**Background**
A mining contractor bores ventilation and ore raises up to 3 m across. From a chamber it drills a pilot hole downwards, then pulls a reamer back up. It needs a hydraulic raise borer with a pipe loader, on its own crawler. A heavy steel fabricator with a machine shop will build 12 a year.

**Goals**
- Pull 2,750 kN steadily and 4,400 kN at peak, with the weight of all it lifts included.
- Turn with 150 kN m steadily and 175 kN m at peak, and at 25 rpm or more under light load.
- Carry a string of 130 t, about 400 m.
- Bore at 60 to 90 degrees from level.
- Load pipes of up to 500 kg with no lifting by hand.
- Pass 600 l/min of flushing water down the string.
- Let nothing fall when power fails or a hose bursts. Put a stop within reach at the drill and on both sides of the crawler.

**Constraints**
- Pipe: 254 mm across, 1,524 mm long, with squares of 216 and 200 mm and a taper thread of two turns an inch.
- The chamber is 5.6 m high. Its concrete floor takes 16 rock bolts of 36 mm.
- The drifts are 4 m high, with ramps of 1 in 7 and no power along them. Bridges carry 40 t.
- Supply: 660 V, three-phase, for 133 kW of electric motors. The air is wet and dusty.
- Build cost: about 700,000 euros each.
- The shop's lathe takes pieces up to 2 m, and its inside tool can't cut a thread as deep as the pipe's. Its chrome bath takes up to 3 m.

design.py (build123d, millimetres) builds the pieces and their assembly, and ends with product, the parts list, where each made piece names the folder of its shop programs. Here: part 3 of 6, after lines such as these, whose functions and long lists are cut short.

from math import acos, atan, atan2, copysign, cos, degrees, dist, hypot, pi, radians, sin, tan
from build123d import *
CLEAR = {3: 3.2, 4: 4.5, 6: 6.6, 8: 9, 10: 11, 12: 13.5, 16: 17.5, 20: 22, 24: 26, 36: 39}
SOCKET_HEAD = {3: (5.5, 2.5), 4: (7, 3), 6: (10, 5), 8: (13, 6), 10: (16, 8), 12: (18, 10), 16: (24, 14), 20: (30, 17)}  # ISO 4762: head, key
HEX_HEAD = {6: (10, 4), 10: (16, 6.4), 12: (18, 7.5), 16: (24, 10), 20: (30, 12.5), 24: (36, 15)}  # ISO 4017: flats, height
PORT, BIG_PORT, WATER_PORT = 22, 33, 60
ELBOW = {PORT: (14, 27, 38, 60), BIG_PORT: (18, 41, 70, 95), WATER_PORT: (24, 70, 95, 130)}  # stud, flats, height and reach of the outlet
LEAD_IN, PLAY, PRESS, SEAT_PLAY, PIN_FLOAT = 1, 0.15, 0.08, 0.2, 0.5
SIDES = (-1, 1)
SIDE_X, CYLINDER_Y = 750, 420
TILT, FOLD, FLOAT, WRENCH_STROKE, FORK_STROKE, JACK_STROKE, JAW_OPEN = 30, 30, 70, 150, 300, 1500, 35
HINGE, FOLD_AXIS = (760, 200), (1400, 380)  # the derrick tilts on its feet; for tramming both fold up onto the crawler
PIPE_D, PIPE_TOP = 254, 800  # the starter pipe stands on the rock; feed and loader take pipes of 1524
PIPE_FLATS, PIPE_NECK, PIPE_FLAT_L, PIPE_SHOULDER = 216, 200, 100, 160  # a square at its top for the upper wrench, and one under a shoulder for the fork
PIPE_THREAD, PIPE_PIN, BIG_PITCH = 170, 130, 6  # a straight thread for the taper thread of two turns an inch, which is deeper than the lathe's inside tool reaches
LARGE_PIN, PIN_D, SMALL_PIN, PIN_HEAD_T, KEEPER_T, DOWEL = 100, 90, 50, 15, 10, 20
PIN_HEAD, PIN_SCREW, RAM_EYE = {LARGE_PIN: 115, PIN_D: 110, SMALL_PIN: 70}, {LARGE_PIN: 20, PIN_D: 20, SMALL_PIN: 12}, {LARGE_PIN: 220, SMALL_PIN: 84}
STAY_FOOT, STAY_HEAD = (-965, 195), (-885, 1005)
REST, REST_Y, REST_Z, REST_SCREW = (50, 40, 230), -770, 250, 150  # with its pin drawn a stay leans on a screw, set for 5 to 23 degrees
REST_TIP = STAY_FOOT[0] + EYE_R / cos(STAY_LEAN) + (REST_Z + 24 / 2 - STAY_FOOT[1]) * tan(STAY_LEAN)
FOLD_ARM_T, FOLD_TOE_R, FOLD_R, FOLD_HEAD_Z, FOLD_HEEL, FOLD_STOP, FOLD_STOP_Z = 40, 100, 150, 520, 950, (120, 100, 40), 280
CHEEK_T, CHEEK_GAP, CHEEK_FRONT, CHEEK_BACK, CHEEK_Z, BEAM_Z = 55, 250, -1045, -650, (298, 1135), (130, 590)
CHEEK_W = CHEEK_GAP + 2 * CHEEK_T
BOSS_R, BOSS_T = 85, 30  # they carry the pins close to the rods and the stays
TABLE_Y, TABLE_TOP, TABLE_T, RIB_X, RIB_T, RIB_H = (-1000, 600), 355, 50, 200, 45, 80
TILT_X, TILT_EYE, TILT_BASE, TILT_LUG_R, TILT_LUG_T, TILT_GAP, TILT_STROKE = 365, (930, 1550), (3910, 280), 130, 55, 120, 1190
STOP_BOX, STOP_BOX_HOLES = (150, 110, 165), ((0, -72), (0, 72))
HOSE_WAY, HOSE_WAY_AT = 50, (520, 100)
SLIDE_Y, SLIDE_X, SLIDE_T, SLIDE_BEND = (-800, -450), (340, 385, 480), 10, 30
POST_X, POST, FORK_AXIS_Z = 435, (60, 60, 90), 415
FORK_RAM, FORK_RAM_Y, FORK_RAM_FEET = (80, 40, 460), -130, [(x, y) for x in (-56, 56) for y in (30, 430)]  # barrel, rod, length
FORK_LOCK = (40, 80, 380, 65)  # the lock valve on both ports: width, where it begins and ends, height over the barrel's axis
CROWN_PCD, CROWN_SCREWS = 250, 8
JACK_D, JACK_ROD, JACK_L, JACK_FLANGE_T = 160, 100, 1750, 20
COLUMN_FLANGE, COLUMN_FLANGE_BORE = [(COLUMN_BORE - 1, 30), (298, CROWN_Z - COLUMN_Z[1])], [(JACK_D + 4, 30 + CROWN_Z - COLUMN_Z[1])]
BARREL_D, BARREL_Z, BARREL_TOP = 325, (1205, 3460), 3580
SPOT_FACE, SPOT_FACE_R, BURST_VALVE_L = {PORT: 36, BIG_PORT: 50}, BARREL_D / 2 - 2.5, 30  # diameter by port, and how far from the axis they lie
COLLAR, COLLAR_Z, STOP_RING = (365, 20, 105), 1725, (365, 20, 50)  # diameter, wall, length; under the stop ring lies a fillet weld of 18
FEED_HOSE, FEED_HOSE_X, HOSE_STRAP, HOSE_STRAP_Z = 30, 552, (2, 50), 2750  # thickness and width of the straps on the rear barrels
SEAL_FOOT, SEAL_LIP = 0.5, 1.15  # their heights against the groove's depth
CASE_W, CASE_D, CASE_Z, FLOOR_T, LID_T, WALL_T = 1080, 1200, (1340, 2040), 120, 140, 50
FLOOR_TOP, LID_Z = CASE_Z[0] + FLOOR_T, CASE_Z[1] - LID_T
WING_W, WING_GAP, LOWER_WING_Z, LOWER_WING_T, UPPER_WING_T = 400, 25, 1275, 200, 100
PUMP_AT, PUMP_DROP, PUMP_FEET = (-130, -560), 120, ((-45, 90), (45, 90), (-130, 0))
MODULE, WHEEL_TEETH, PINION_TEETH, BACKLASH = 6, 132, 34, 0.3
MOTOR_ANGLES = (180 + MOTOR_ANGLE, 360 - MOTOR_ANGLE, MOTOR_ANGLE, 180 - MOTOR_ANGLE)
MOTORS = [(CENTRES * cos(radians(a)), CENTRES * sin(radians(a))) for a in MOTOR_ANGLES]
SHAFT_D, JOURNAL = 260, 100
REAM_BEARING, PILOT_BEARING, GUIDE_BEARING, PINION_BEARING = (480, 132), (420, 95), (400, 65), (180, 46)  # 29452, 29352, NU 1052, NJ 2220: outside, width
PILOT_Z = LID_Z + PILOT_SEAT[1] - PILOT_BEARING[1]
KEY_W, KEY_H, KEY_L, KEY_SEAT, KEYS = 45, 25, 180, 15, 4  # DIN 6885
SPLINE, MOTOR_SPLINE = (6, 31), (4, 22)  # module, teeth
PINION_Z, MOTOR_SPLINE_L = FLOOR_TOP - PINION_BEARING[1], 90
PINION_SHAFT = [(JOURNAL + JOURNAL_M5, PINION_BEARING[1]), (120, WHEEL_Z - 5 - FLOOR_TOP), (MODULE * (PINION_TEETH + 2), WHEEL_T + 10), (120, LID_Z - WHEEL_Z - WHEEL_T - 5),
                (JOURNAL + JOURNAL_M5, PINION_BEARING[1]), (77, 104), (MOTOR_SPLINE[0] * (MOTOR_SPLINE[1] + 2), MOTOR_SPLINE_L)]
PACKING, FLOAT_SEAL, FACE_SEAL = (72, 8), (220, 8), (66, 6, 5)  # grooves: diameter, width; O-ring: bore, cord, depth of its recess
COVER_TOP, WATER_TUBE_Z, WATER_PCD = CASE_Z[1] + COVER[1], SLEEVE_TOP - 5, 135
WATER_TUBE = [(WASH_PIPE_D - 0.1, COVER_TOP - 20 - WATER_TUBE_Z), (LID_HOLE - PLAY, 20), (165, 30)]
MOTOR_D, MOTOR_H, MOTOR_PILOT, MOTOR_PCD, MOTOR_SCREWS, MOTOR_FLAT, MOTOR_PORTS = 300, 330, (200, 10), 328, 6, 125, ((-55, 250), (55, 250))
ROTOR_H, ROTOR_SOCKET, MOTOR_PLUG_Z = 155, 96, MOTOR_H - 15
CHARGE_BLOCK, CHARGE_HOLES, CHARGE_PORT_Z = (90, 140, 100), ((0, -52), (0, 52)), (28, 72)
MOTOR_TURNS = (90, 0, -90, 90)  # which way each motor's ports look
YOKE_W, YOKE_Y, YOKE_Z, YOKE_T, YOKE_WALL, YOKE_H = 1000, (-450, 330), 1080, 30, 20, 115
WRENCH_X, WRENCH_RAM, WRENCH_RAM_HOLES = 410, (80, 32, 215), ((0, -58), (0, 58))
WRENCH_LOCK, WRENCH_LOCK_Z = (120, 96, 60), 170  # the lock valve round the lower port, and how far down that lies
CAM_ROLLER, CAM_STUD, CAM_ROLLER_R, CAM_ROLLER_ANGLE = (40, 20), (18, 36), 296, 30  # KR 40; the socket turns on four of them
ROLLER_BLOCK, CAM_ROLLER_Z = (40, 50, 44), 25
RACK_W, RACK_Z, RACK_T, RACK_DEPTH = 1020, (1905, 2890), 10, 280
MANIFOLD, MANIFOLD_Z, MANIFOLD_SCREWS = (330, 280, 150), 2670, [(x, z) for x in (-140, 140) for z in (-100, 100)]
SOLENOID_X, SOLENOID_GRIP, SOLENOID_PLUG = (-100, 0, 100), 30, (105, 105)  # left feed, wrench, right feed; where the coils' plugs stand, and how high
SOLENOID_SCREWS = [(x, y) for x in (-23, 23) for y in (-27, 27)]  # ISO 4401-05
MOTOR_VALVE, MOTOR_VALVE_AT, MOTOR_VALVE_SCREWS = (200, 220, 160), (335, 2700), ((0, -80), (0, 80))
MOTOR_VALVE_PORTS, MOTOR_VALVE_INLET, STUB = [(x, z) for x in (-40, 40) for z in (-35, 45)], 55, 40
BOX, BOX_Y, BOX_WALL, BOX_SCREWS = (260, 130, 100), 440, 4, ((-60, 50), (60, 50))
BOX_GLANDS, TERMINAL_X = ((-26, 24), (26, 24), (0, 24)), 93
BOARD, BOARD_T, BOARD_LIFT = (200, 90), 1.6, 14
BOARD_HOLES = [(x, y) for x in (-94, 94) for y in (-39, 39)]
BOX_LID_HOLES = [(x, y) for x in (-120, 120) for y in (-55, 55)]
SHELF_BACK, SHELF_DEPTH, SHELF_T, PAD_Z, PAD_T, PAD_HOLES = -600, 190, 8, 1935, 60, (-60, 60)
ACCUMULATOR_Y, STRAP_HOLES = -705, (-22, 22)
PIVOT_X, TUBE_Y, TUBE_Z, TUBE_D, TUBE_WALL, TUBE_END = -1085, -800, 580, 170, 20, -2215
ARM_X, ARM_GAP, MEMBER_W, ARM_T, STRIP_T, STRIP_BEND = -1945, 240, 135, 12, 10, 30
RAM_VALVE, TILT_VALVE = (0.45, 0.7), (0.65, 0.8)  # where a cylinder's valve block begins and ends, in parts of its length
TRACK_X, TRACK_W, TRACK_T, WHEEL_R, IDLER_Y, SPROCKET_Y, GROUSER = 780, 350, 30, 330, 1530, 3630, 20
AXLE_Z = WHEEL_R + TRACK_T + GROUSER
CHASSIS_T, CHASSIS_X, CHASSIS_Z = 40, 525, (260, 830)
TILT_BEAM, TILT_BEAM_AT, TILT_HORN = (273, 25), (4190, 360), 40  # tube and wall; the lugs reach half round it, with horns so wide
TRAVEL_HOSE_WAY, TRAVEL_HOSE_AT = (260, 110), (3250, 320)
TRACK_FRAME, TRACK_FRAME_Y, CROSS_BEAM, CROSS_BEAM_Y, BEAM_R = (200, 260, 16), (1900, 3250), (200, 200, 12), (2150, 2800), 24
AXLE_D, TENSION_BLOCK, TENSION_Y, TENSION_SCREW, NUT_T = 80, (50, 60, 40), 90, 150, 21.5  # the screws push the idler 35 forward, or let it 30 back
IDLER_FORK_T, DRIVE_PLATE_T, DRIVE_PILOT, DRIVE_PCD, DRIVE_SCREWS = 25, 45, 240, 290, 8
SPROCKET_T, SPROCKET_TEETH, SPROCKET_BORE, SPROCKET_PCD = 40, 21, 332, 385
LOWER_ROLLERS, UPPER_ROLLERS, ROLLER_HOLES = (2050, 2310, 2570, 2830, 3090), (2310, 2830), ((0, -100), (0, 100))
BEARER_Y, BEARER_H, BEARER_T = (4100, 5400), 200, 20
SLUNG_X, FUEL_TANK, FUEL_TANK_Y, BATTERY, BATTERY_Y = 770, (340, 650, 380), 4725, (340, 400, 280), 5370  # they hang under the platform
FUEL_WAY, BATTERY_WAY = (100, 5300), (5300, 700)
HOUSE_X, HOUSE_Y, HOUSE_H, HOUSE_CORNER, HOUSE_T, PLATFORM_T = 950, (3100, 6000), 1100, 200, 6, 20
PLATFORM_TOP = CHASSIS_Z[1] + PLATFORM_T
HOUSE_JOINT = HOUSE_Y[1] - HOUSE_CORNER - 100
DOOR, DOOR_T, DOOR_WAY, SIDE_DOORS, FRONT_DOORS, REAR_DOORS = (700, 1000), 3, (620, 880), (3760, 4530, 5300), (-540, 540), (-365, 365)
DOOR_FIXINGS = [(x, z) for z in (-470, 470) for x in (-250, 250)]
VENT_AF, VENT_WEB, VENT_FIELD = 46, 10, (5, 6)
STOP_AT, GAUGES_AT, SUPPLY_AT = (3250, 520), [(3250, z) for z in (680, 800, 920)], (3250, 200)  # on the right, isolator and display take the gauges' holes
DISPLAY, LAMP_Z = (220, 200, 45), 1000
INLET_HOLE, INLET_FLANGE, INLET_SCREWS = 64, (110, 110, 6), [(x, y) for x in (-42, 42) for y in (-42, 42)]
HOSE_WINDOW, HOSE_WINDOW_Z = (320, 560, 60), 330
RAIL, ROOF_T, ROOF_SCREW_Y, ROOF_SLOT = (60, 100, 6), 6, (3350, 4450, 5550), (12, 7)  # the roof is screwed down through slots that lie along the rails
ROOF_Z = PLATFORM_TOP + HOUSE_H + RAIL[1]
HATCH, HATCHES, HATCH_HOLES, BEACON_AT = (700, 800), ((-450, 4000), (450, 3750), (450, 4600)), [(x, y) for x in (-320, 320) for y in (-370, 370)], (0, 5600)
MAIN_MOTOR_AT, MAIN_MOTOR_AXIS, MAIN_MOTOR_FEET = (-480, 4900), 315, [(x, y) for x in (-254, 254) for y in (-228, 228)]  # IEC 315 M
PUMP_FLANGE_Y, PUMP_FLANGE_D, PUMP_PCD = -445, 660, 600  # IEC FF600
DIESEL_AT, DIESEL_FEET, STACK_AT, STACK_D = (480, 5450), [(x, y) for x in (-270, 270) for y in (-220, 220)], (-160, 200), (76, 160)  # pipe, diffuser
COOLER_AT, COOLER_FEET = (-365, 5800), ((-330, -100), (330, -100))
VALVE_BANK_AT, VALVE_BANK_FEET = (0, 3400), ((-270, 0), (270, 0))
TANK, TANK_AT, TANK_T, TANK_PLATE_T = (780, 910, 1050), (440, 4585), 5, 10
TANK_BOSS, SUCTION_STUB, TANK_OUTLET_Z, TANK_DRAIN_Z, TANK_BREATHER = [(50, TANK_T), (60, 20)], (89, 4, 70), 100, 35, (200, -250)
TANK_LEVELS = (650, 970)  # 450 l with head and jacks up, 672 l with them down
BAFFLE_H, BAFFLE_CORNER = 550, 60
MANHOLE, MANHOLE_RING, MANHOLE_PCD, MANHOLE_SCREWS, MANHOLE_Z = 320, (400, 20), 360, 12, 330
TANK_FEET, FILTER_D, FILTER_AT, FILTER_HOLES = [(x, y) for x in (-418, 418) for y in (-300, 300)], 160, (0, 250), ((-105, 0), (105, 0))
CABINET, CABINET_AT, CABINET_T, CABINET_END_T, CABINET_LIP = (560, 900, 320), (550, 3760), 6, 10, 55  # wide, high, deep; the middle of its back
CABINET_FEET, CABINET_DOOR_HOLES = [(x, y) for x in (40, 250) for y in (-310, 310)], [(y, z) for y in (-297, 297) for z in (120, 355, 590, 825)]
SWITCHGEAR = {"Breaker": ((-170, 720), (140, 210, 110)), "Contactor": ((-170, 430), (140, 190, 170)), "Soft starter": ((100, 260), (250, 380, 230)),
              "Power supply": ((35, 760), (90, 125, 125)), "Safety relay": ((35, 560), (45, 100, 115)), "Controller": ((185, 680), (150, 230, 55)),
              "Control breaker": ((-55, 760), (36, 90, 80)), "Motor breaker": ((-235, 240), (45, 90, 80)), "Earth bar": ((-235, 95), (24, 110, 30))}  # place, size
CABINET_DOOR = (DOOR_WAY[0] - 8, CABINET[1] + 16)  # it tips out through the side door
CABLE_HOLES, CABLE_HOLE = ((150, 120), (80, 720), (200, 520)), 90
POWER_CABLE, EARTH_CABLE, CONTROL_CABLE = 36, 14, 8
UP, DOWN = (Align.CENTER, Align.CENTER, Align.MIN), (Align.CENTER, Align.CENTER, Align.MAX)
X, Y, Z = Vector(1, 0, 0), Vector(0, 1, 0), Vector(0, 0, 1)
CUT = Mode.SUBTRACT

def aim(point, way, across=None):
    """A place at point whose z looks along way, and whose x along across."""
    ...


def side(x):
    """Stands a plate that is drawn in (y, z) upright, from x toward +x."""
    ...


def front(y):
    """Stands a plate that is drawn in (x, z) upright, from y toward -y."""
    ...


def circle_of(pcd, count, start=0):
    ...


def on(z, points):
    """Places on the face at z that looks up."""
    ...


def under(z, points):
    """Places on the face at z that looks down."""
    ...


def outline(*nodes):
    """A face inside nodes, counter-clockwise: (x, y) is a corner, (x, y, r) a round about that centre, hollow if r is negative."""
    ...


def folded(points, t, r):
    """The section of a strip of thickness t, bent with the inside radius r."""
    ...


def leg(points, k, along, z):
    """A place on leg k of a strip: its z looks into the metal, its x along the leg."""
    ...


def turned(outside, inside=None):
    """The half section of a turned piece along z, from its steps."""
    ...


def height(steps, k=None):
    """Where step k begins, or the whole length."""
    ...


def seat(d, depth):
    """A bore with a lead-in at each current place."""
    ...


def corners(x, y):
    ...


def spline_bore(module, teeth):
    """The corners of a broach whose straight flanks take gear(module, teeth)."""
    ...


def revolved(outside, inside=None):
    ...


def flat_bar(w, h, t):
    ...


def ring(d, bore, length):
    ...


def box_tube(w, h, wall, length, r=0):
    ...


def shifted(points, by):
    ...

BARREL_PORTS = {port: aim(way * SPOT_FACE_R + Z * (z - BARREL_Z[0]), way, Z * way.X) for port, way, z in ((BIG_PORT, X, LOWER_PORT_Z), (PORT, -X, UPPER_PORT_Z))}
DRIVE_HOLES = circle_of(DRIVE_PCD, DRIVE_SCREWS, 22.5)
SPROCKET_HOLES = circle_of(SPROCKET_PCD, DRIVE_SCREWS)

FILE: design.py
def make_chassis_plate():
    low, high = CHASSIS_Z
    with BuildPart() as plate:
        with BuildSketch():
            add(outline((*FOLD_AXIS, FOLD_R), (FOLD_AXIS[0] + FOLD_R, low - 60), (4900, low - 60), (HOUSE_Y[1], high - 180), (HOUSE_Y[1], high), (HOUSE_Y[0] - 100, high), (HOUSE_Y[0] - 200, high - 70), (1700, high - 70)))
            with Locations(*[(y, AXLE_Z) for y in CROSS_BEAM_Y]):
                RectangleRounded(*CROSS_BEAM[:2], BEAM_R, mode=CUT)
            with Locations((4700, 530)):
                RectangleRounded(600, 340, 60, mode=CUT)
            with Locations(TRAVEL_HOSE_AT):
                SlotOverall(*TRAVEL_HOSE_WAY, mode=CUT)  # for the travel motor's hoses
            with Locations(TILT_BASE, *shifted(DRIVE_HOLES, (SPROCKET_Y, AXLE_Z))):
                Circle(HOSE_WAY / 2, mode=CUT)  # for a socket wrench
            with Locations(BATTERY_WAY):
                Circle(HOSE_WAY / 2, mode=CUT)
        extrude(amount=CHASSIS_T)
        with Locations((*FOLD_AXIS, CHASSIS_T)):
            seat(LARGE_PIN, CHASSIS_T)
    return plate.part


FRAME_IN = TRACK_X - TRACK_FRAME[0] / 2


def make_cross_beam():
    return box_tube(*CROSS_BEAM, 2 * FRAME_IN, BEAM_R)


def make_track_frame():
    with BuildPart() as frame:
        add(box_tube(*TRACK_FRAME, TRACK_FRAME_Y[1] - TRACK_FRAME_Y[0]))
        for way, rollers in ((Y, LOWER_ROLLERS), (-Y, UPPER_ROLLERS)):
            with Locations(*[aim(way * TRACK_FRAME[1] / 2 + Z * (y + v - TRACK_FRAME_Y[0]), way) for y in rollers for _, v in ROLLER_HOLES]):
                Cylinder(16 / 2, TRACK_FRAME[2], align=DOWN, mode=CUT)
    return frame.part


def make_idler_fork():
    tip, root, half, slot = -90, TRACK_FRAME_Y[0] + 130 - IDLER_Y, 110, AXLE_D / 2 + 0.5
    with BuildPart() as fork:
        extrude(outline((tip, -slot), (tip, 30 - half), (tip + 30, -half), (root, -half), (root, half), (tip + 30, half), (tip, half - 30), (tip, slot), (30, 0, -slot)), IDLER_FORK_T)
    return fork.part


def make_tension_block():
    with BuildPart() as block:
        Box(*TENSION_BLOCK, align=UP)
        Hole(24 / 2)
    return block.part


def make_drive_plate():
    with BuildPart() as plate:
        extrude(outline((0, 0, 195), (TRACK_FRAME_Y[1] - SPROCKET_Y - 200, 110), (TRACK_FRAME_Y[1] - SPROCKET_Y - 200, -110)), DRIVE_PLATE_T)
        Hole(DRIVE_PILOT / 2 + 1)
        with Locations(*DRIVE_HOLES):
            Hole(CLEAR[16] / 2)
    return plate.part


def make_fold_stop():
    return flat_bar(*FOLD_STOP)


def make_tilt_beam():
    return ring(TILT_BEAM[0], TILT_BEAM[0] - 2 * TILT_BEAM[1], 2 * CHASSIS_X)


def make_tilt_lug():
    (y, z), half = TILT_BEAM_AT, TILT_BEAM[0] / 2 + TILT_HORN
    with BuildPart() as lug:
        with BuildSketch():
            add(outline((*TILT_BASE, TILT_LUG_R), (y, z - half), (y, z + half)))
            with Locations(TILT_BEAM_AT):
                Circle(TILT_BEAM[0] / 2, mode=CUT)
        extrude(amount=TILT_LUG_T)
        with Locations((*TILT_BASE, TILT_LUG_T)):
            seat(LARGE_PIN, TILT_LUG_T)
    return lug.part

def make_sprocket():
    with BuildPart() as sprocket:
        with BuildSketch():
            Circle(WHEEL_R)
            with PolarLocations(WHEEL_R - 4, SPROCKET_TEETH):
                Circle(36, mode=CUT)
            Circle(SPROCKET_BORE / 2, mode=CUT)
        extrude(amount=SPROCKET_T)
        with Locations(*SPROCKET_HOLES):
            Hole(CLEAR[16] / 2)
    return sprocket.part


def make_bearer():
    return flat_bar(2 * CHASSIS_X, BEARER_H, BEARER_T)


# ---- Power pack
def house_plan(beyond):
    x, (near, far), c = HOUSE_X + beyond, HOUSE_Y, HOUSE_CORNER + beyond * tan(pi / 8) - beyond
    return [(-x, near - beyond), (x, near - beyond), (x, far + beyond - c - beyond), (x - c - beyond, far + beyond), (c + beyond - x, far + beyond), (-x, far - c)]


UNIT_SCREWS = shifted(DIESEL_FEET, DIESEL_AT) + shifted(COOLER_FEET, COOLER_AT) + shifted(VALVE_BANK_FEET, VALVE_BANK_AT)
CABINET_SCREWS = shifted(CABINET_FEET, CABINET_AT)
SLUNG_FEET = {size: corners(size[0] / 2 - 60, size[1] / 2 + 30) for size in (FUEL_TANK, BATTERY)}
FUEL_TANKS, BATTERY_AT = [(s * SLUNG_X, FUEL_TANK_Y) for s in SIDES], (SLUNG_X, BATTERY_Y)
SLUNG_SCREWS = [p for at in FUEL_TANKS for p in shifted(SLUNG_FEET[FUEL_TANK], at)] + shifted(SLUNG_FEET[BATTERY], BATTERY_AT)


def make_platform():
    with BuildPart() as platform:
        with BuildSketch():
            add(outline(*house_plan(15)))
            with Locations((MAIN_MOTOR_AT[0], MAIN_MOTOR_AT[1] + PUMP_FLANGE_Y)):
                RectangleRounded(240, 80, 10, mode=CUT)  # the motor's flange reaches below its feet
            with Locations(FUEL_WAY):
                Circle(HOSE_WAY / 2, mode=CUT)
        extrude(amount=PLATFORM_T)
        for d, holes in ((20, shifted(MAIN_MOTOR_FEET, MAIN_MOTOR_AT)), (16, UNIT_SCREWS + SLUNG_SCREWS + shifted(TANK_FEET, TANK_AT)), (12, CABINET_SCREWS)):
            with Locations(*holes):
                Hole(d / 2)
    return platform.part


def door_way():
    """At each current place: the opening, and the tapped holes for the door over it."""
    add(Solid.extrude(Face.make_rect(*DOOR_WAY, Plane.XY.offset(-2 * HOUSE_T)), Z * 4 * HOUSE_T), mode=CUT)
    with Locations(*DOOR_FIXINGS):
        Hole(6 / 2, 2 * HOUSE_T)


def make_side_wall():
    with BuildPart() as wall:
        with Locations((HOUSE_Y[0], 0)):
            Box(HOUSE_JOINT - HOUSE_Y[0], HOUSE_H, HOUSE_T, align=Align.MIN)
        with Locations(*[(y, HOUSE_H / 2) for y in SIDE_DOORS]):
            door_way()
        with Locations(STOP_AT, *GAUGES_AT):
            Hole(PORT / 2)
        with Locations(SUPPLY_AT):
            Hole(INLET_HOLE / 2)
            with Locations(*INLET_SCREWS):
                Hole(6 / 2)
    return wall.part


def make_front_wall():
    with BuildPart() as wall:
        with BuildSketch():
            Rectangle(2 * (HOUSE_X - HOUSE_T), HOUSE_H, align=(Align.CENTER, Align.MIN))
            with Locations((0, HOSE_WINDOW_Z)):
                RectangleRounded(*HOSE_WINDOW, mode=CUT)
        extrude(amount=HOUSE_T)
        with Locations(*[(x, HOUSE_H / 2) for x in FRONT_DOORS]):
            door_way()
        with Locations((0, LAMP_Z)):
            Hole(PORT / 2)
    return wall.part


REAR_FOLD = [(HOUSE_X, HOUSE_JOINT), *house_plan(0)[2:], (-HOUSE_X, HOUSE_JOINT)]


def make_rear_wall():
    with BuildPart() as wall:
        extrude(folded(REAR_FOLD, HOUSE_T, 2 * HOUSE_T), HOUSE_H)
        with Locations(*[aim((x, HOUSE_Y[1], HOUSE_H / 2), Y, -X) for x in REAR_DOORS]):
            door_way()
    return wall.part


def make_door():
    with BuildPart() as door:
        with BuildSketch():
            RectangleRounded(*DOOR, 10)
            with GridLocations(DOOR_WAY[0] / 2 - 10, DOOR_WAY[1] / 2 - 30, 2, 2):
                with HexLocations((VENT_AF + VENT_WEB) / 2, *VENT_FIELD):
                    RegularPolygon(VENT_AF / 2, 6, major_radius=False, mode=CUT)
            with Locations(*DOOR_FIXINGS):
                Circle(CLEAR[6] / 2, mode=CUT)
        extrude(amount=DOOR_T)
    return door.part


RAIL_PLAN = house_plan(-RAIL[0] / 2)
RAILS = {"Front rail": (0, 45, 45), "Side rail": (1, 45, 22.5), "Corner rail": (2, 22.5, 22.5), "Rear rail": (3, 22.5, 22.5)}  # the leg, and its mitres


def rail_length(name):
    k = RAILS[name][0]
    return dist(RAIL_PLAN[k], RAIL_PLAN[k + 1])


def rail(name):
    (_, start, end), length = RAILS[name], rail_length(name)
    with BuildPart() as tube:
        with Locations((0, 0, -RAIL[0])):
            add(box_tube(*RAIL, length + 2 * RAIL[0]))
        split(bisect_by=Plane((0, 0, 0), z_dir=(-tan(radians(start)), 0, 1)))
        split(bisect_by=Plane((0, 0, length), z_dir=(-tan(radians(end)), 0, -1)))
        if name == "Side rail":
            with Locations(*[aim((0, 0, y - RAIL_PLAN[1][1]), Y) for y in ROOF_SCREW_Y]):
                Hole(6 / 2)
    return tube.part


def make_front_rail():
    return rail("Front rail")


def make_side_rail():
    return rail("Side rail")


def make_corner_rail():
    return rail("Corner rail")


def make_rear_rail():
    return rail("Rear rail")


ROOF_SCREWS = [(s * RAIL_PLAN[1][0], y) for s in SIDES for y in ROOF_SCREW_Y]
HATCH_SCREWS = [p for at in HATCHES for p in shifted(HATCH_HOLES, at)]


def make_roof():
    with BuildPart() as roof:
        with BuildSketch():
            add(outline(*house_plan(0)))
            with Locations(*HATCHES):
                RectangleRounded(HATCH[0] - 120, HATCH[1] - 120, 40, mode=CUT)
            with Locations(*ROOF_SCREWS):
                SlotOverall(*ROOF_SLOT, rotation=90, mode=CUT)
            for d, holes in ((6, HATCH_SCREWS), (PORT, [BEACON_AT]), (STACK_D[1] + 20, shifted([STACK_AT], DIESEL_AT))):
                with Locations(*holes):
                    Circle(d / 2, mode=CUT)
        extrude(amount=ROOF_T)
    return roof.part


def make_hatch():
    with BuildPart() as hatch:
        with BuildSketch():
            RectangleRounded(*HATCH, 20)
            with Locations(*HATCH_HOLES):
                Circle(CLEAR[6] / 2, mode=CUT)
        extrude(amount=ROOF_T)
    return hatch.part


TANK_FOLD = [(-TANK[0] / 2, TANK[1] / 2 - TANK_T), (-TANK[0] / 2, -TANK[1] / 2), (TANK[0] / 2, -TANK[1] / 2)]
TANK_TAP, TANK_OUTLET = leg(TANK_FOLD, 0, 550, TANK_OUTLET_Z), leg(TANK_FOLD, 1, 130, TANK_OUTLET_Z)
TANK_GLASSES, TANK_DRAIN, TANK_MANHOLE = [leg(TANK_FOLD, 0, 550, z) for z in TANK_LEVELS], leg(TANK_FOLD, 0, 250, TANK_DRAIN_Z), leg(TANK_FOLD, 0, TANK[1] / 2 - TANK_T, MANHOLE_Z)
MANHOLE_HOLES = circle_of(MANHOLE_PCD, MANHOLE_SCREWS)


def tank_wall(*holes):
    with BuildPart() as wall:
        extrude(folded(TANK_FOLD, TANK_T, 2 * TANK_T), TANK[2])
        for place, d in holes:
            with Locations(place):
                Hole(d / 2, 2 * TANK_T)
    return wall.part


def make_tank_wall():
    return tank_wall(*[(at, TANK_BOSS[0][0]) for at in (*TANK_GLASSES, TANK_DRAIN)], (TANK_MANHOLE, MANHOLE))


def make_suction_wall():
    return tank_wall((TANK_TAP, TANK_BOSS[0][0]), (TANK_OUTLET, SUCTION_STUB[0]))


def make_suction_stub():
    return ring(SUCTION_STUB[0], SUCTION_STUB[0] - 2 * SUCTION_STUB[1], SUCTION_STUB[2])


def make_tank_boss():
    return revolved(TANK_BOSS, [(BIG_PORT, height(TANK_BOSS))])


def make_baffle():  # between return and suction; its cut corners let the tank drain
    half, c = TANK[0] / 2 - TANK_T, BAFFLE_CORNER
    with BuildPart() as baffle:
        extrude(outline((c - half, 0), (half - c, 0), (half, c), (half, BAFFLE_H), (-half, BAFFLE_H), (-half, c)), TANK_T)
    return baffle.part


def manhole_plate(bore, hole, t):
    with BuildPart() as plate:
        Cylinder(MANHOLE_RING[0] / 2, t, align=UP)
        if bore:
            Hole(bore / 2)
        with Locations(*MANHOLE_HOLES):
            Hole(hole / 2)
    return plate.part


def make_manhole_ring():
    return manhole_plate(MANHOLE, 10, MANHOLE_RING[1])


def make_manhole_cover():
    return manhole_plate(0, CLEAR[10], TANK_PLATE_T)


def make_tank_floor():
    with BuildPart() as floor:
        with BuildSketch():
            RectangleRounded(TANK[0] + 110, TANK[1] + 24, 10)
            with Locations(*TANK_FEET):
                Circle(CLEAR[16] / 2, mode=CUT)
        extrude(amount=TANK_PLATE_T)
    return floor.part


def make_tank_top():
    with BuildPart() as top:
        with BuildSketch():
            RectangleRounded(TANK[0] + 24, TANK[1] + 24, 10)
            with Locations(FILTER_AT):
                Circle(FILTER_D / 2 + 1, mode=CUT)
                with Locations(*FILTER_HOLES):
                    Circle(8 / 2, mode=CUT)
            with Locations(TANK_BREATHER):
                Circle(PORT / 2, mode=CUT)
        extrude(amount=TANK_PLATE_T)
    return top.part


CABINET_FOLD = [(CABINET[2], CABINET[0] / 2 + CABINET_LIP), (CABINET[2], CABINET[0] / 2), (0, CABINET[0] / 2), (0, -CABINET[0] / 2), (CABINET[2], -CABINET[0] / 2), (CABINET[2], -CABINET[0] / 2 - CABINET_LIP)]
GEAR_SCREWS = [(y, z + s * (size[1] / 2 + 10)) for (y, z), size in SWITCHGEAR.values() for s in SIDES]


def make_cabinet_shell():
    with BuildPart() as shell:
        extrude(folded(CABINET_FOLD, CABINET_T, CABINET_T), CABINET[1])
        with Locations(*[aim((0, y, z), X) for y, z in GEAR_SCREWS], *[aim((CABINET[2], y, z), X) for y, z in CABINET_DOOR_HOLES]):
            Hole(6 / 2, 2 * CABINET_T)
        with Locations(*[aim((x, -CABINET[0] / 2, z), Y) for x, z in CABLE_HOLES]):
            Hole(CABLE_HOLE / 2, 2 * CABINET_T)
    return shell.part


def make_cabinet_top():
    return flat_bar(CABINET[2] + CABINET_T + 8, CABINET[0] + 2 * CABINET_LIP, CABINET_END_T)


def make_cabinet_base():
    with BuildPart() as base:
        with BuildSketch():
            with Locations((-8, 0)):
                Rectangle(CABINET[2] + CABINET_T + 8, CABINET[0] + 2 * CABINET_LIP, align=(Align.MIN, Align.CENTER))
            with Locations(*CABINET_FEET):
                Circle(CLEAR[12] / 2, mode=CUT)
        extrude(amount=CABINET_END_T)
    return base.part


def cabinet_front(t, open_inside=False):
    with BuildPart() as plate:
        with BuildSketch():
            with Locations((0, CABINET[1] / 2)):
                RectangleRounded(*CABINET_DOOR, 5)
                if open_inside:
                    Rectangle(CABINET[0] + 2 * CABINET_T, CABINET[1], mode=CUT)
            with Locations(*CABINET_DOOR_HOLES):
                Circle(CLEAR[6] / 2, mode=CUT)
        extrude(amount=t)
    return plate.part


def make_cabinet_door():
    return cabinet_front(DOOR_T)


# ---- Bought parts, to their outside sizes
def socket_screw(d, length):
    head, key = SOCKET_HEAD[d]
    with BuildPart() as screw:
        Cylinder(d / 2, length, align=DOWN)
        Cylinder(head / 2, d, align=UP)
        with BuildSketch(Plane.XY.offset(d)):
            RegularPolygon(key / 2, 6, major_radius=False)
        extrude(amount=-d / 2, mode=CUT)
    return screw.part


def hex_bolt(d, length):
    flats, head = HEX_HEAD[d]
    with BuildPart() as bolt:
        with BuildSketch():
            RegularPolygon(flats / 2, 6, major_radius=False)
        extrude(amount=head)
        Cylinder(d / 2, length, align=DOWN)
    return bolt.part


def hex_nut(d):
    with BuildPart() as nut:
        with BuildSketch():
            RegularPolygon(HEX_HEAD[d][0] / 2, 6, major_radius=False)
            Circle(d / 2, mode=CUT)
        extrude(amount=NUT_T)
    return nut.part


def make_stay_pin():
    with BuildPart() as pin:
        revolve(turned([(PIN_D + 20, PIN_HEAD_T), (PIN_D - PLAY, CHEEK_W - 1)]), Axis.Z)
        with BuildSketch():
            RegularPolygon(36 / 2, 6, major_radius=False)  # its bolt spreads its sleeves in the cheeks
        extrude(amount=-15)
    return pin.part


def rod_along(d, start, end, mode=Mode.ADD):
    """Adds a round from one point to another."""
    with Locations(aim(start, Vector(end) - Vector(start))):
        Cylinder(d / 2, dist(start, end), align=UP, mode=mode)


def block(low, high, mode=Mode.ADD):
    """Adds a block from one corner to the other."""
    with Locations(low):
        Box(*(b - a for a, b in zip(low, high)), align=Align.MIN, mode=mode)


def ported(port, flats, head, stud):
    """Adds a hexagon on z = 0 with its threaded stud below."""
    extrude(Face(Wire.make_polygon(circle_of(flats / cos(pi / 6), 6))), head)
    Cylinder(port / 2, stud, align=DOWN)


def elbow(port):
    stud, flats, high, reach = ELBOW[port]
    with BuildPart() as fitting:
        ported(port, flats, 14, stud)
        Cylinder(port / 2 - 1, high, align=UP)
        block((-port / 2, -port / 2, high - port / 2), (port / 2, port / 2, high + port / 2))
        rod_along(port - 4, (0, 0, high), (reach, 0, high))
        rod_along(flats + 1, (reach * 0.4, 0, high), (reach * 0.65, 0, high))
        rod_along(flats - 3, (reach * 0.7, 0, high), (reach, 0, high))
    return fitting.part


def screw_in(port, flats, stud, d, length):
    """A plug, glass, sensor or lamp: a hexagon with a round body on it."""
    with BuildPart() as unit:
        ported(port, flats, 10, stud)
        Cylinder(d / 2, length, align=UP)
        fillet(unit.edges().sort_by(Axis.Z)[-1], min(d / 8, (length - 10) / 2))
    return unit.part


def make_burst_valve():
    with BuildPart() as valve:
        ported(PORT, 30, BURST_VALVE_L, ELBOW[PORT][0])
        rod_along(PORT, (0, 0, BURST_VALVE_L - 16), (0, 0, BURST_VALVE_L), CUT)
    return valve.part


def make_hose_strap():
    t, width = HOSE_STRAP
    with BuildPart() as band:
        for beyond, mode in ((t, Mode.ADD), (0, CUT)):
            extrude(outline((0, 0, BARREL_D / 2 + beyond), (FEED_HOSE_X - SIDE_X, 0, FEED_HOSE / 2 + beyond)), width / 2, both=True, mode=mode)
    return band.part


def make_cam_stud():
    with BuildPart() as stud:
        Cylinder(CAM_STUD[0] / 2, CAM_STUD[1], align=DOWN)
        Cylinder(32 / 2, CAM_ROLLER[1] + 2, align=UP)
        with Locations((0, 0, 0.9)):
            add(ring(CAM_ROLLER[0], 22, CAM_ROLLER[1] + 0.2), mode=CUT)
    return stud.part


def plain_bush(size, bore):
    return revolved([(size[0] + PRESS, size[1])], [(bore, size[1])])


def radial_ring(bore, size, outer):
    (d, width), race = size, bore + 0.3 * (size[0] - bore)
    return revolved([(d, width)], [(race + 0.1, width)]) if outer else revolved([(race, width)], [(bore, width)])


def pinion_ring(outer):
    """An NJ bearing: the rollers go with the outer ring, and the inner ring's rib, at z = 0, bears on their ends."""
    (d, width), race, (high, wide) = PINION_BEARING, 119, (8, 8)
    return revolved([(d, width)], [(race + high + 0.1, wide + 0.1), (race + 0.1, width - wide - 0.1)]) if outer else revolved([(race + high, wide), (race, width - wide)], [(JOURNAL, width)])


def thrust_washer(size, housing):
    """A spherical roller thrust bearing that stands on its housing washer; the rollers go with the shaft washer."""
    (d, h), r, c = size, SHAFT_D / 2, 2 * LEAD_IN
    low, high = (r + 12, 0.3 * h), (0.46 * d, 0.7 * h)
    shaft = [(r, low[1] + c), (r + c, low[1]), low, high, (high[0], h), (r + c, h), (r, h - c)]
    case = [(low[0] + 20, 0), (d / 2 - c, 0), (d / 2, c), (d / 2, high[1] - 0.1), (high[0], high[1] - 0.1), (low[0], low[1] - 0.1)]
    with BuildPart() as washer:
        revolve(Plane.XZ * outline(*(case if housing else shaft)), Axis.Z)
    return washer.part


def make_key():
    with BuildPart() as key:
        with BuildSketch():
            SlotOverall(KEY_L, KEY_W)
        extrude(amount=KEY_H)
    return key.part


def make_drill_pipe():
    with BuildPart() as pipe:
        revolve(turned([(PIPE_D, PIPE_TOP), (PIPE_THREAD, PIPE_PIN)], [(PIPE_THREAD, PIPE_PIN + 10), (100, PIPE_TOP - 10)]).moved(Pos(0, 0, -PIPE_TOP)), Axis.Z)
        for flats, z in ((PIPE_FLATS, 0), (PIPE_NECK, -PIPE_SHOULDER)):
            with Locations((0, 0, z)):
                with PolarLocations((flats + 50) / 2, 4):
                    Box(50, PIPE_D, PIPE_FLAT_L, align=DOWN, mode=CUT)
    return pipe.part


MOTOR_PORT_AT = [aim((x, -MOTOR_FLAT, z), -Y, X) for x, z in MOTOR_PORTS]


def make_motor_case():
    with BuildPart() as case:
        revolve(turned([(MOTOR_PILOT[0] - 0.05, MOTOR_PILOT[1]), (MOTOR_PCD + 28, 30), (MOTOR_D, 170), (MOTOR_D - 10, 100), (MOTOR_D, 16), (180, MOTOR_H - 316)]).moved(Pos(0, 0, -MOTOR_PILOT[1])), Axis.Z)
        block((-MOTOR_D, -MOTOR_D, 200), (MOTOR_D, -MOTOR_FLAT, 300), CUT)
        block((-MOTOR_D, MOTOR_FLAT, 200), (MOTOR_D, MOTOR_D, 300), CUT)
        rod_along(150.2, (0, 0, -MOTOR_PILOT[1]), (0, 0, ROTOR_H + 5), CUT)
        Hole(BIG_PORT / 2)
        rod_along(64, (0, 0, MOTOR_PLUG_Z), (0, 0, MOTOR_H), CUT)
        with Locations(*on(MOTOR_H, CHARGE_HOLES)):
            Cylinder(12 / 2, 26, align=DOWN, mode=CUT)
        with PolarLocations(MOTOR_PCD / 2, MOTOR_SCREWS):
            Hole(CLEAR[16] / 2)
        with Locations(*on(316, circle_of(250, 10))):
            Cylinder(11, 10, align=UP)
        with Locations(*MOTOR_PORT_AT):
            Cylinder(BIG_PORT / 2, 26, align=DOWN, mode=CUT)
    return case.part


def make_motor_rotor():
    with BuildPart() as rotor:
        Cylinder(150 / 2, ROTOR_H, align=UP)
        Cylinder(MOTOR_SPLINE[0] * (MOTOR_SPLINE[1] - 1.6) / 2, ROTOR_SOCKET, align=UP, mode=CUT)
        extrude(outline(*spline_bore(*MOTOR_SPLINE)), ROTOR_SOCKET, mode=CUT)
        Hole(CLEAR[16] / 2)
    return rotor.part


def ram_barrel(size, eye_w, hole=SMALL_PIN, valve=RAM_VALVE):
    """A cylinder along z from its base pin, which lies along x, with its load-holding valve."""
    d, rod, length = size
    start = max(52, 0.6 * d)
    with BuildPart() as barrel:
        rod_along(RAM_EYE[hole], (-eye_w / 2, 0, 0), (eye_w / 2, 0, 0))
        Box(0.9 * hole, 0.9 * hole, start, align=UP)
        rod_along(d, (0, 0, start), (0, 0, length))
        rod_along(d + 6, (0, 0, length - 45), (0, 0, length))
        block((-d / 3, d / 3, valve[0] * length), (d / 3, d / 2 + 45, valve[1] * length))
        rod_along(rod + 0.2, (0, 0, start + 8), (0, 0, length), CUT)
        rod_along(hole, (-eye_w / 2, 0, 0), (eye_w / 2, 0, 0), CUT)
    return barrel.part


def ram_rod(size, eye_w, shortest, hole=SMALL_PIN):
    with BuildPart() as rod:
        rod_along(RAM_EYE[hole], (-eye_w / 2, 0, 0), (eye_w / 2, 0, 0))
        Cylinder(size[1] / 2, shortest - max(52, 0.6 * size[0]) - 12, align=DOWN)
        rod_along(hole, (-eye_w / 2, 0, 0), (eye_w / 2, 0, 0), CUT)
    return rod.part


def plain_rod(d, length):
    with BuildPart() as rod:
        Cylinder(d / 2, length, align=UP)
        Cylinder(20 / 2, 40, align=UP, mode=CUT)
    return rod.part


def make_fork_barrel():
    (d, rod, length), z = FORK_RAM, FORK_AXIS_Z - TABLE_TOP
    with BuildPart() as barrel:
        rod_along(d, (0, 0, z), (0, length, z))
        block((-FORK_LOCK[0] / 2, FORK_LOCK[1], z), (FORK_LOCK[0] / 2, FORK_LOCK[2], z + FORK_LOCK[3]))
        for y in {y for _, y in FORK_RAM_FEET}:
            block((-70, y - 25, 0), (70, y + 25, 15))
            block((-42, y - 25, 0), (42, y + 25, z + 44))
        rod_along(rod + 0.2, (0, 0, z), (0, length - 15, z), CUT)
        with Locations(*FORK_RAM_FEET):
            Hole(CLEAR[12] / 2)
    return barrel.part


def make_wrench_barrel():
    d, rod, length = WRENCH_RAM
    with BuildPart() as barrel:
        Box(d + 6, 146, 15, align=DOWN)
        with Locations((0, 0, -WRENCH_LOCK_Z)):
            Box(*WRENCH_LOCK)
        Cylinder(d / 2, length, align=DOWN)
        rod_along(rod + 0.2, (0, 0, -15), (0, 0, -length), CUT)
        with Locations(*WRENCH_RAM_HOLES):
            Hole(CLEAR[12] / 2)
    return barrel.part


def make_jack_barrel():
    with BuildPart() as barrel:
        Cylinder(COLUMN_FLANGE[1][0] / 2, JACK_FLANGE_T, align=UP)
        Cylinder(JACK_D / 2, JACK_L, align=DOWN)
        rod_along(JACK_ROD + 0.2, (0, 0, JACK_FLANGE_T), (0, 0, 40 - JACK_L), CUT)
        with Locations(*circle_of(CROWN_PCD, CROWN_SCREWS, 22.5)):
            Hole(CLEAR[20] / 2)
    return barrel.part


def make_jack_rod():
    with BuildPart() as rod:
        rod_along(JACK_ROD, (0, 0, 50 - JACK_L), (0, 0, JACK_FLANGE_T + 2))
        with Locations((0, 0, JACK_FLANGE_T + 2)):
            Cone(75, 60, 30, align=UP)
    return rod.part


def make_pump_motor():
    z = -PUMP_DROP
    with BuildPart() as motor:
        block((-145, -35, -10), (65, 103, 0))
        block((-60, -35, z), (60, 35, -10))
        rod_along(136, (-60, 0, z), (100, 0, z))
        rod_along(150, (-112, 0, z), (-55, 0, z))
        rod_along(150, (95, 0, z), (110, 0, z))
        with Locations(*[Pos(20, 0, z) * Rot(X=a) for a in range(0, 180, 20)]):
            Box(150, 4, 150)
        block((-20, -40, z - 115), (60, 40, z))
        with Locations(*PUMP_FEET):
            Hole(CLEAR[8] / 2)
    return motor.part


PUMP_OUTLETS = [(172, -70), (212, -70), (165, 60), (192, 60), (219, 60)]  # one for each upper bearing


def make_oil_pump():
    z = -PUMP_DROP
    with BuildPart() as pump:
        rod_along(90, (110, 0, z), (150, 0, z))
        block((150, -45, z - 45), (235, 45, z + 45))
        for x, y in PUMP_OUTLETS:
            rod_along(24, (x, 0, z + 15), (x, y, z + 15))
        rod_along(PORT, (190, 0, z - 45), (190, 0, z - 25), CUT)
    return pump.part


def vessel(size):
    d, h = size
    with BuildPart() as shell:
        with Locations((0, 0, 10)):
            Cylinder(d / 2, h - 10, align=UP)
        fillet(shell.edges().filter_by(GeomType.CIRCLE), 0.3 * d)
        Cylinder(70 / 2, 20, align=UP)
        Cylinder(50 / 2, 30, align=DOWN)
        rod_along(30, (0, 0, h - 5), (0, 0, h + 45))
        rod_along(PORT, (0, 0, -30), (0, 0, -10), CUT)
    return shell.part


STRAP_BACK = SHELF_BACK - SHELF_T - ACCUMULATOR_Y


def strap(size):
    r = size[0] / 2
    with BuildPart() as band:
        Cylinder(r + 3, 28)
        block((-34, r - 15, -14), (34, STRAP_BACK, 14))
        block((-16, -r - 18, -10), (16, -r, 10))
        rod_along(10, (-32, -r - 11, 0), (32, -r - 11, 0))
        Hole(r)
        for x in STRAP_HOLES:
            rod_along(8, (x, STRAP_BACK, 0), (x, STRAP_BACK - 14, 0), CUT)
    return band.part


def drilled_block(size, holes, d):
    with BuildPart() as unit:
        Box(*size, align=UP)
        chamfer(unit.edges().filter_by(Axis.Z), 4)
        with Locations(*holes):
            Hole(CLEAR[d] / 2)
    return unit.part


def make_solenoid_valve():
    with BuildPart() as valve:
        Box(70, 102, 75, align=UP)
        rod_along(60, (0, -150, 38), (0, 150, 38))
        with Locations(*[(0, s * SOLENOID_PLUG[0], SOLENOID_PLUG[1]) for s in SIDES]):
            Box(28, 28, 45, align=DOWN)
        with Locations(*on(75, SOLENOID_SCREWS)):
            CounterBoreHole(CLEAR[6] / 2, 11 / 2, 75 - SOLENOID_GRIP)
    return valve.part


def make_motor_valve():
    w, h, d = MOTOR_VALVE
    with BuildPart() as valve:
        Box(w, h, d - 40, align=UP)
        block((-70, -70, 0), (70, 80, d))
        for s in SIDES:
            rod_along(50, (s * 55, 0, 60), (s * 55, h / 2 + 45, 60))
            rod_along(42, (s * MOTOR_VALVE_INLET, 0, 30), (s * MOTOR_VALVE_INLET, -h / 2 - STUB, 30))
        with Locations(*on(d, MOTOR_VALVE_PORTS)):
            Cylinder(42 / 2, STUB, align=UP)
        with Locations(*MOTOR_VALVE_SCREWS):
            Cylinder(16 / 2, 30, align=UP, mode=CUT)
    return valve.part


CHARGE_PORTS = [*[aim((-20, -CHARGE_BLOCK[1] / 2, z), -Y, -X) for z in CHARGE_PORT_Z], aim((0, 0, CHARGE_BLOCK[2]), Z, X)]


def make_charging_block():
    with BuildPart() as unit:
        add(drilled_block(CHARGE_BLOCK, CHARGE_HOLES, 12))
        with Locations(*CHARGE_PORTS):
            Cylinder(PORT / 2, 16, align=DOWN, mode=CUT)
    return unit.part


def seal(groove, face):
    """A T-seal, unsqueezed, in a groove of (diameter, width); its lip bears on the diameter face."""
    d, width = groove
    with BuildPart() as rubber:
        for high, wide in ((SEAL_FOOT, width), (SEAL_LIP, width / 2)):
            with BuildSketch(Plane.XY.offset((width - wide) / 2)):
                Circle(max(d, d + (face - d) * high) / 2)
                Circle(min(d, d + (face - d) * high) / 2, mode=CUT)
            extrude(amount=wide)
    return rubber.part


def make_face_seal():
    bore, cord, _ = FACE_SEAL
    with BuildPart() as o_ring:
        Torus((bore + cord) / 2, cord / 2)
    return o_ring.part


def edging(w, h, r, t):
    """Rubber round the rim of an opening in a sheet of thickness t."""
    with BuildPart() as rubber:
        for beyond, z, deep, mode in ((7, -3, 3, Mode.ADD), (0, 0, t, Mode.ADD), (7, t, 3, Mode.ADD), (-4, -3, t + 6, CUT)):
            with BuildSketch(Plane.XY.offset(z)):
                Circle(r + beyond) if w == 2 * r else RectangleRounded(w + 2 * beyond, h + 2 * beyond, r + beyond)
            extrude(amount=deep, mode=mode)
    return rubber.part


POWER_ENTRIES = [(POWER_CABLE, (0, 0)), (EARTH_CABLE, (29, 0))]  # diameter, place
CONTROL_ENTRIES = [*zip((12, 10, 10), circle_of(22, 3)), *[(CONTROL_CABLE, at) for at in circle_of(60, 9)]]


def grommet(entries):
    """It shuts its hole, and seals on each cable."""
    with BuildPart() as rubber:
        add(edging(CABLE_HOLE, CABLE_HOLE, CABLE_HOLE / 2, CABINET_T))
        Cylinder(CABLE_HOLE / 2, CABINET_T, align=UP)
        for d, at in entries:
            with Locations(at):
                Hole(d / 2)
    return rubber.part


def inlet(d, length):
    """A socket or coupling on its flange."""
    with BuildPart() as unit:
        add(drilled_block(INLET_FLANGE, INLET_SCREWS, 6))
        rod_along(d, (0, 0, 0), (0, 0, length))
        Cylinder(INLET_HOLE / 2 - 2, 24, align=DOWN)
    return unit.part


def make_junction_box():
    """It lies on its back; its foot is the wall at -y."""
    w, h, d = BOX
    with BuildPart() as box:
        Box(w, h, d, align=UP)
        with Locations((0, 0, BOX_WALL)):
            Box(w - 2 * BOX_WALL, h - 2 * BOX_WALL, d, align=UP, mode=CUT)
        with Locations(*BOX_LID_HOLES):
            Box(18, 18, d, align=UP)
        with Locations(*BOARD_HOLES):
            Cylinder(7 / 2, BOARD_LIFT, align=UP)
        with Locations(*on(BOARD_LIFT, BOARD_HOLES)):
            Cylinder(3 / 2, 9, align=DOWN, mode=CUT)
        with Locations(*on(d, BOX_LID_HOLES)):
            Cylinder(4 / 2, 16, align=DOWN, mode=CUT)
        for x, z in BOX_SCREWS:
            rod_along(24, (x, -h / 2, z), (x, 16 - h / 2, z))
            rod_along(10, (x, -h / 2, z), (x, 13 - h / 2, z), CUT)
        for s in SIDES:
            for y, z in BOX_GLANDS:
                rod_along(24, (s * w / 2, y, z), (s * (w / 2 + 18), y, z))
                rod_along(13, (s * (w / 2 - BOX_WALL), y, z), (s * (w / 2 + 18), y, z), CUT)
    return box.part


def make_junction_lid():
    return drilled_block((*BOX[:2], BOX_WALL), BOX_LID_HOLES, 4)


def footed(size, feet, d, foot_t=15):
    """A unit's body on a foot plate that reaches past its screws."""
    span = [max(size[i], 2 * max(abs(p[i]) for p in feet) + 3 * d) for i in (0, 1)]
    with BuildPart() as unit:
        Box(*span, foot_t, align=UP)
        Box(*size, align=UP)
        with Locations(*feet):
            Hole(CLEAR[d] / 2)
    return unit.part


def slung(size):
    """A box on two bars, clear of what it is screwed to."""
    with BuildPart() as unit:
        with Locations((0, 0, 6)):
            Box(*size, align=UP)
        fillet(unit.edges().filter_by(Axis.X).group_by(Axis.Z)[-1], 20)
        with GridLocations(0, size[1], 1, 2):
            Box(size[0], 108, 12, align=UP)
        with Locations(*SLUNG_FEET[size]):
            Hole(CLEAR[16] / 2)
        rod_along(70, (0, 0, 70), (size[0] / 2 + 20, 0, 70))  # filler cap, or battery switch
    return unit.part


def make_stop_box():
    with BuildPart() as box:
        add(footed(STOP_BOX, STOP_BOX_HOLES, 8, 5))
        for x in (-40, 0, 40):
            rod_along(24, (x, 0, 125), (x, -STOP_BOX[1] / 2 - 10, 125))
        rod_along(PORT, (-30, -STOP_BOX[1] / 2, 60), (-30, STOP_BOX[1] / 2, 60), CUT)
    return box.part


def make_stop_button():
    with BuildPart() as button:
        Cylinder(PORT / 2, 40, align=DOWN)
        Cylinder(30 / 2, 20, align=UP)
        rod_along(44, (0, 0, 20), (0, 0, 34))
        fillet(button.edges().sort_by(Axis.Z)[-1], 6)
    return button.part


def make_isolator():
    with BuildPart() as handle:
        Cylinder(PORT / 2, 20, align=DOWN)
        Box(76, 76, 12, align=UP)
        Cylinder(56 / 2, 26, align=UP)
        block((-35, -9, 20), (70, 9, 48))
    return handle.part


DISPLAY_STUDS = [(0, z - GAUGES_AT[1][1]) for _, z in GAUGES_AT[1:]]


def make_display():
    w, h, d = DISPLAY
    with BuildPart() as display:
        with Locations((0, DISPLAY_STUDS[1][1] / 2, d)):
            Box(w, h, d, align=DOWN)
            Box(w - 40, h - 40, 3, align=DOWN, mode=CUT)
        with Locations(*DISPLAY_STUDS):
            Cylinder(PORT / 2, 20, align=DOWN)
    return display.part


def make_work_lamp():
    with BuildPart() as lamp:
        ported(PORT, 32, 30, 20)
        block((-80, -40, 30), (80, 40, 110))
        block((-72, -32, 106), (72, 32, 110), CUT)
    return lamp.part


def make_latch():
    with BuildPart() as latch:
        Box(70, 54, 12, align=UP)
        block((-22, -18, 6), (22, 18, 12), CUT)
        Cylinder(10, 14, align=UP)
        Cylinder(6 / 2, 10, align=DOWN)
    return latch.part


def make_track():
    span, r = SPROCKET_Y - IDLER_Y, WHEEL_R + TRACK_T
    with BuildPart() as track:
        with BuildSketch():
            SlotCenterToCenter(span, 2 * r)
            with GridLocations(span / 14, 2 * r, 15, 2):
                Rectangle(45, 2 * GROUSER)
            for s in SIDES:
                with Locations((s * span / 2, 0)):
                    with PolarLocations(r, 7, 22.5 - s * 90, 157.5):
                        Rectangle(2 * GROUSER, 45)
            SlotCenterToCenter(span, 2 * WHEEL_R, mode=CUT)
        extrude(amount=TRACK_W / 2, both=True)
    return track.part

def make_idler():
    half = TRACK_FRAME[0] / 2 - 1
    with BuildPart() as wheel:
        section = [(AXLE_D / 2 + 0.05, -half), (90, -half), (90, -20), (WHEEL_R - 45, -20), (WHEEL_R - 35, -75), (WHEEL_R, -75)]
        revolve(Plane.XZ * outline(*section, *[(r, -z) for r, z in section[::-1]]), Axis.Z)
    return wheel.part


def make_idler_axle():
    with BuildPart() as axle:
        Cylinder(AXLE_D / 2, TRACK_W)
    return axle.part


SPROCKET_SEAT = TRACK_FRAME[0] / 2 - SPROCKET_T / 2


def make_travel_motor():
    with BuildPart() as motor:
        revolve(turned([(DRIVE_PILOT, 95), (330, 30), (200, 170)]).moved(Pos(0, 0, -95)), Axis.Z)
        with Locations(*DRIVE_HOLES):
            Hole(16 / 2)
    return motor.part


def make_travel_hub():
    with BuildPart() as hub:
        revolve(turned([(330, SPROCKET_SEAT - 56), (425, 25), (SPROCKET_BORE - 2, 140), (260, 15)]).moved(Pos(0, 0, 31)), Axis.Z)
        Cylinder(200.2 / 2, 202, align=UP, mode=CUT)
        with Locations(*SPROCKET_HOLES):
            Hole(16 / 2)
    return hub.part


def make_roller():
    z = WHEEL_R - TRACK_FRAME[1] / 2 - 75
    with BuildPart() as roller:
        add(drilled_block((190, 236, 15), ROLLER_HOLES, 16))
        for s in SIDES:
            block((s * 82 - 13, -40, 0), (s * 82 + 13, 40, z + 30))
        rod_along(149.6, (-68, 0, z), (68, 0, z))
        rod_along(50, (-95, 0, z), (95, 0, z))
    return roller.part


PUMP_HOLES = circle_of(PUMP_PCD, 8, 22.5)


def make_main_motor():
    z = MAIN_MOTOR_AXIS
    with BuildPart() as motor:
        add(footed((300, 520, z), MAIN_MOTOR_FEET, 20, 40))
        rod_along(530, (0, PUMP_FLANGE_Y, z), (0, 380, z))
        with Locations(*[Pos(0, 0, z) * Rot(Y=a) for a in range(0, 180, 15)]):
            Box(8, 700, 620)
        rod_along(620, (0, 360, z), (0, 680, z))
        rod_along(PUMP_FLANGE_D, (0, PUMP_FLANGE_Y, z), (0, PUMP_FLANGE_Y + 30, z))
        block((-150, -300, z), (150, 20, z + 520))
        for x, v in PUMP_HOLES:
            rod_along(20, (x, PUMP_FLANGE_Y, z + v), (x, PUMP_FLANGE_Y + 30, z + v), CUT)
    return motor.part


def make_pump_set():
    with BuildPart() as pumps:
        revolve(turned([(PUMP_FLANGE_D, 25), (380, 200), (260, 30)]), Axis.Z)
        block((-140, -150, 255), (140, 170, 590))
        block((-90, -100, 590), (90, 110, 790))
        with Locations(*PUMP_HOLES):
            Hole(CLEAR[20] / 2)
    return pumps.part


def make_diesel():
    with BuildPart() as engine:
        add(footed((380, 620, 520), DIESEL_FEET, 16))
        block((-130, -290, 520), (130, 290, 720))
        rod_along(420, (0, -380, 260), (0, -310, 260))
        rod_along(170, (-160, -250, 640), (-160, 250, 640))
        rod_along(STACK_D[0], (*STACK_AT, 640), (*STACK_AT, ROOF_Z - PLATFORM_TOP + 20))
        rod_along(STACK_D[1], (*STACK_AT, ROOF_Z - PLATFORM_TOP + 20), (*STACK_AT, ROOF_Z - PLATFORM_TOP + 60))
        block((-240, 320, 100), (240, 400, 800))
        rod_along(120, (0, 300, 420), (0, 330, 420))
    return engine.part


def make_cooler():
    with BuildPart() as cooler:
        add(footed((700, 120, 900), COOLER_FEET, 16))
        rod_along(560, (0, -130, 500), (0, 0, 500))
    return cooler.part


def make_valve_bank():
    with BuildPart() as bank:
        add(footed((480, 220, 200), VALVE_BANK_FEET, 16))
        with Locations(*on(200, [(x, 60) for x in range(-200, 201, 50)])):
            Box(42, 80, 90, align=UP)
    return bank.part


def make_filter():
    with BuildPart() as unit:
        add(drilled_block((240, 180, 12), FILTER_HOLES, 8))
        rod_along(FILTER_D, (0, 0, -450), (0, 0, 110))
        rod_along(76, (0, 0, -850), (0, 0, -450))  # it ends 440 under the lowest level
    return unit.part


def switchgear(name):
    w, h, d = SWITCHGEAR[name][1]
    with BuildPart() as unit:
        add(footed((w, h, d - 15), [(0, s * (h / 2 + 10)) for s in SIDES], 6, 4))
        Box(w - 10, h / 2, d, align=UP)
    return unit.part


# ---- Places
COPIES, BODIES, STANDARD = {}, {"carrier": []}, {}
HERE = Location()
TURNED = {-1: Rot(Z=180), 1: HERE}  # the left one of a pair is the right one turned round
CYLINDERS = [(a, b) for b in SIDES for a in SIDES]
HANDS = (("left", -1), ("right", 1))


def put(name, piece, **places):
    """Copies of a piece, noted under its name and under the bodies that carry them."""
    COPIES[name] = []
    for body, spots in places.items():
        for spot in spots:
            COPIES[name].append(spot * piece)
            BODIES.setdefault(body, []).append(f"{name}-{len(COPIES[name])}")
    return COPIES[name]


def screws(name, kind, d, length, finish="zinc steel", **places):
    """Class 10.9, tightened to torque and set with threadlocker."""
    STANDARD[name] = {"bought": f"{kind} M{d}x{length}", "finish": finish}
    return put(name, (hex_bolt if kind == HEX else socket_screw)(d, length), **places)


def left_right(part, place):
    return {f"{hand}_{part}": [place(s)] for hand, s in HANDS}


def pair(centre, gap, t):
    """Two upright plates with a gap between them, about x = centre."""
    return [side(centre - gap / 2 - t), side(centre + gap / 2)]


def within(places, inner):
    return [a * b for a in places for b in inner]


def cylinder(z, spots=CYLINDERS):
    return [Pos(a * SIDE_X, b * CYLINDER_Y, z) * TURNED[a] for a, b in spots]


def columns(z):
    return [Pos(s * SIDE_X, 0, z) for s in SIDES]


def pin(head, way):
    """A pin whose head bears at that point."""
    return aim(head, way) * Pos(0, 0, -PIN_HEAD_T)


def ram(base, eye, across):
    """The places of a cylinder's barrel and of its rod."""
    return aim(base, Vector(eye) - Vector(base), across), aim(eye, Vector(eye) - Vector(base), across)


def swung(point, about, angle):
    """A point in a plane, turned clockwise."""
    v = (Vector(point) - Vector(about)).rotate(Axis.Z, -angle) + Vector(about)
    return v.X, v.Y


def arm_point(uv, x=0):
    return ARM_X + x, TUBE_Y + uv[0], TUBE_Z + uv[1]


def arm(x):
    """For a plate of the loader that is drawn in (u, v), from x off the arm's middle toward +x."""
    return side(ARM_X + x) * Pos(TUBE_Y, TUBE_Z)


HEX, SOCKET = "ISO4017", "ISO4762"
STAYS = [aim((s * SIDE_X, *STAY_FOOT), Vector(0, *STAY_HEAD) - Vector(0, *STAY_FOOT), X) for s in SIDES]
REST_SCREWS = [aim((s * SIDE_X, REST_TIP + REST_SCREW, REST_Z), Y) for s in SIDES]
FULL_TILT = Pos(0, *HINGE) * Rot(X=-TILT) * Pos(0, *HINGE).inverse()
CHEEKS = [p for s in SIDES for p in pair(s * SIDE_X, CHEEK_GAP, CHEEK_T)]
INSIDE_CHEEKS = [p for s in SIDES for p in pair(s * SIDE_X, CHEEK_GAP - 2 * BOSS_T, BOSS_T)]
FORK_AT, SLIDE_AT = Pos(0, 0, TABLE_TOP), front(SLIDE_Y[1]) * Pos(0, TABLE_TOP)
POST_Y = SLIDE_Y[0] + POST[1] / 2 + 10
CASE_FRONT = front(-CASE_D / 2)
BUSH_FACES = [Pos(s * SIDE_X, 0, z) * TURNED[s] * Rot(X=turn) for z, turn in ((LOWER_WING_Z, 180), (COLLAR_Z, 0)) for s in SIDES]
BURST_VALVES = within(cylinder(BARREL_Z[0]), [BARREL_PORTS[PORT]])
CLAMPS = [Pos(a * SIDE_X, b * CYLINDER_Y, LOWER_WING_Z) * TURNED[-b] for a, b in CYLINDERS]
PINIONS = {f"pinion_{k + 1}": Pos(*at) * Rot(Z=a + 180 + (180 + a * WHEEL_TEETH) / PINION_TEETH) for k, (at, a) in enumerate(zip(MOTORS, MOTOR_ANGLES))}
PINION_BEARINGS = under(FLOOR_TOP, [(0, 0)]) + on(LID_Z, [(0, 0)])
MOTOR_AT = [Pos(*at, CASE_Z[1]) * Rot(Z=turn) for at, turn in zip(MOTORS, MOTOR_TURNS)]
MOTOR_OUTLETS = (-35, -140, 50, 130)  # which way each motor's elbows point
CHARGE_AT = MOTOR_AT[1] * Pos(0, 0, MOTOR_H)
ROTOR_Z = PINION_Z + height(PINION_SHAFT) - ROTOR_SOCKET
PILOT_AT = aim((0, 0, PILOT_Z + PILOT_BEARING[1]), -Z, X)
PUMP = Pos(*PUMP_AT, CASE_Z[0])
WATER_INLET = aim((0, 0, WATER_TUBE_Z + height(WATER_TUBE)), Z, Y)
ROLLER_BLOCKS = [Rot(Z=turn + s * CAM_ROLLER_ANGLE) * Pos(CAM_ROLLER_R + ROLLER_BLOCK[0] / 2, 0, YOKE_Z + YOKE_T) for turn in (0, 180) for s in SIDES]
CAM_STUDS = within(ROLLER_BLOCKS, [aim((-ROLLER_BLOCK[0] / 2, 0, CAM_ROLLER_Z), -X)])
RACK_FACE, RACK_BACK = front(CASE_D / 2), CASE_D / 2 + RACK_T
MANIFOLD_AT = RACK_FACE * Pos(0, MANIFOLD_Z)
MOTOR_VALVES = [RACK_FACE * Pos(s * MOTOR_VALVE_AT[0], MOTOR_VALVE_AT[1]) for s in SIDES]
BOX_AT = front(BOX_Y) * Pos(0, RACK_Z[1] + RACK_T + BOX[1] / 2)
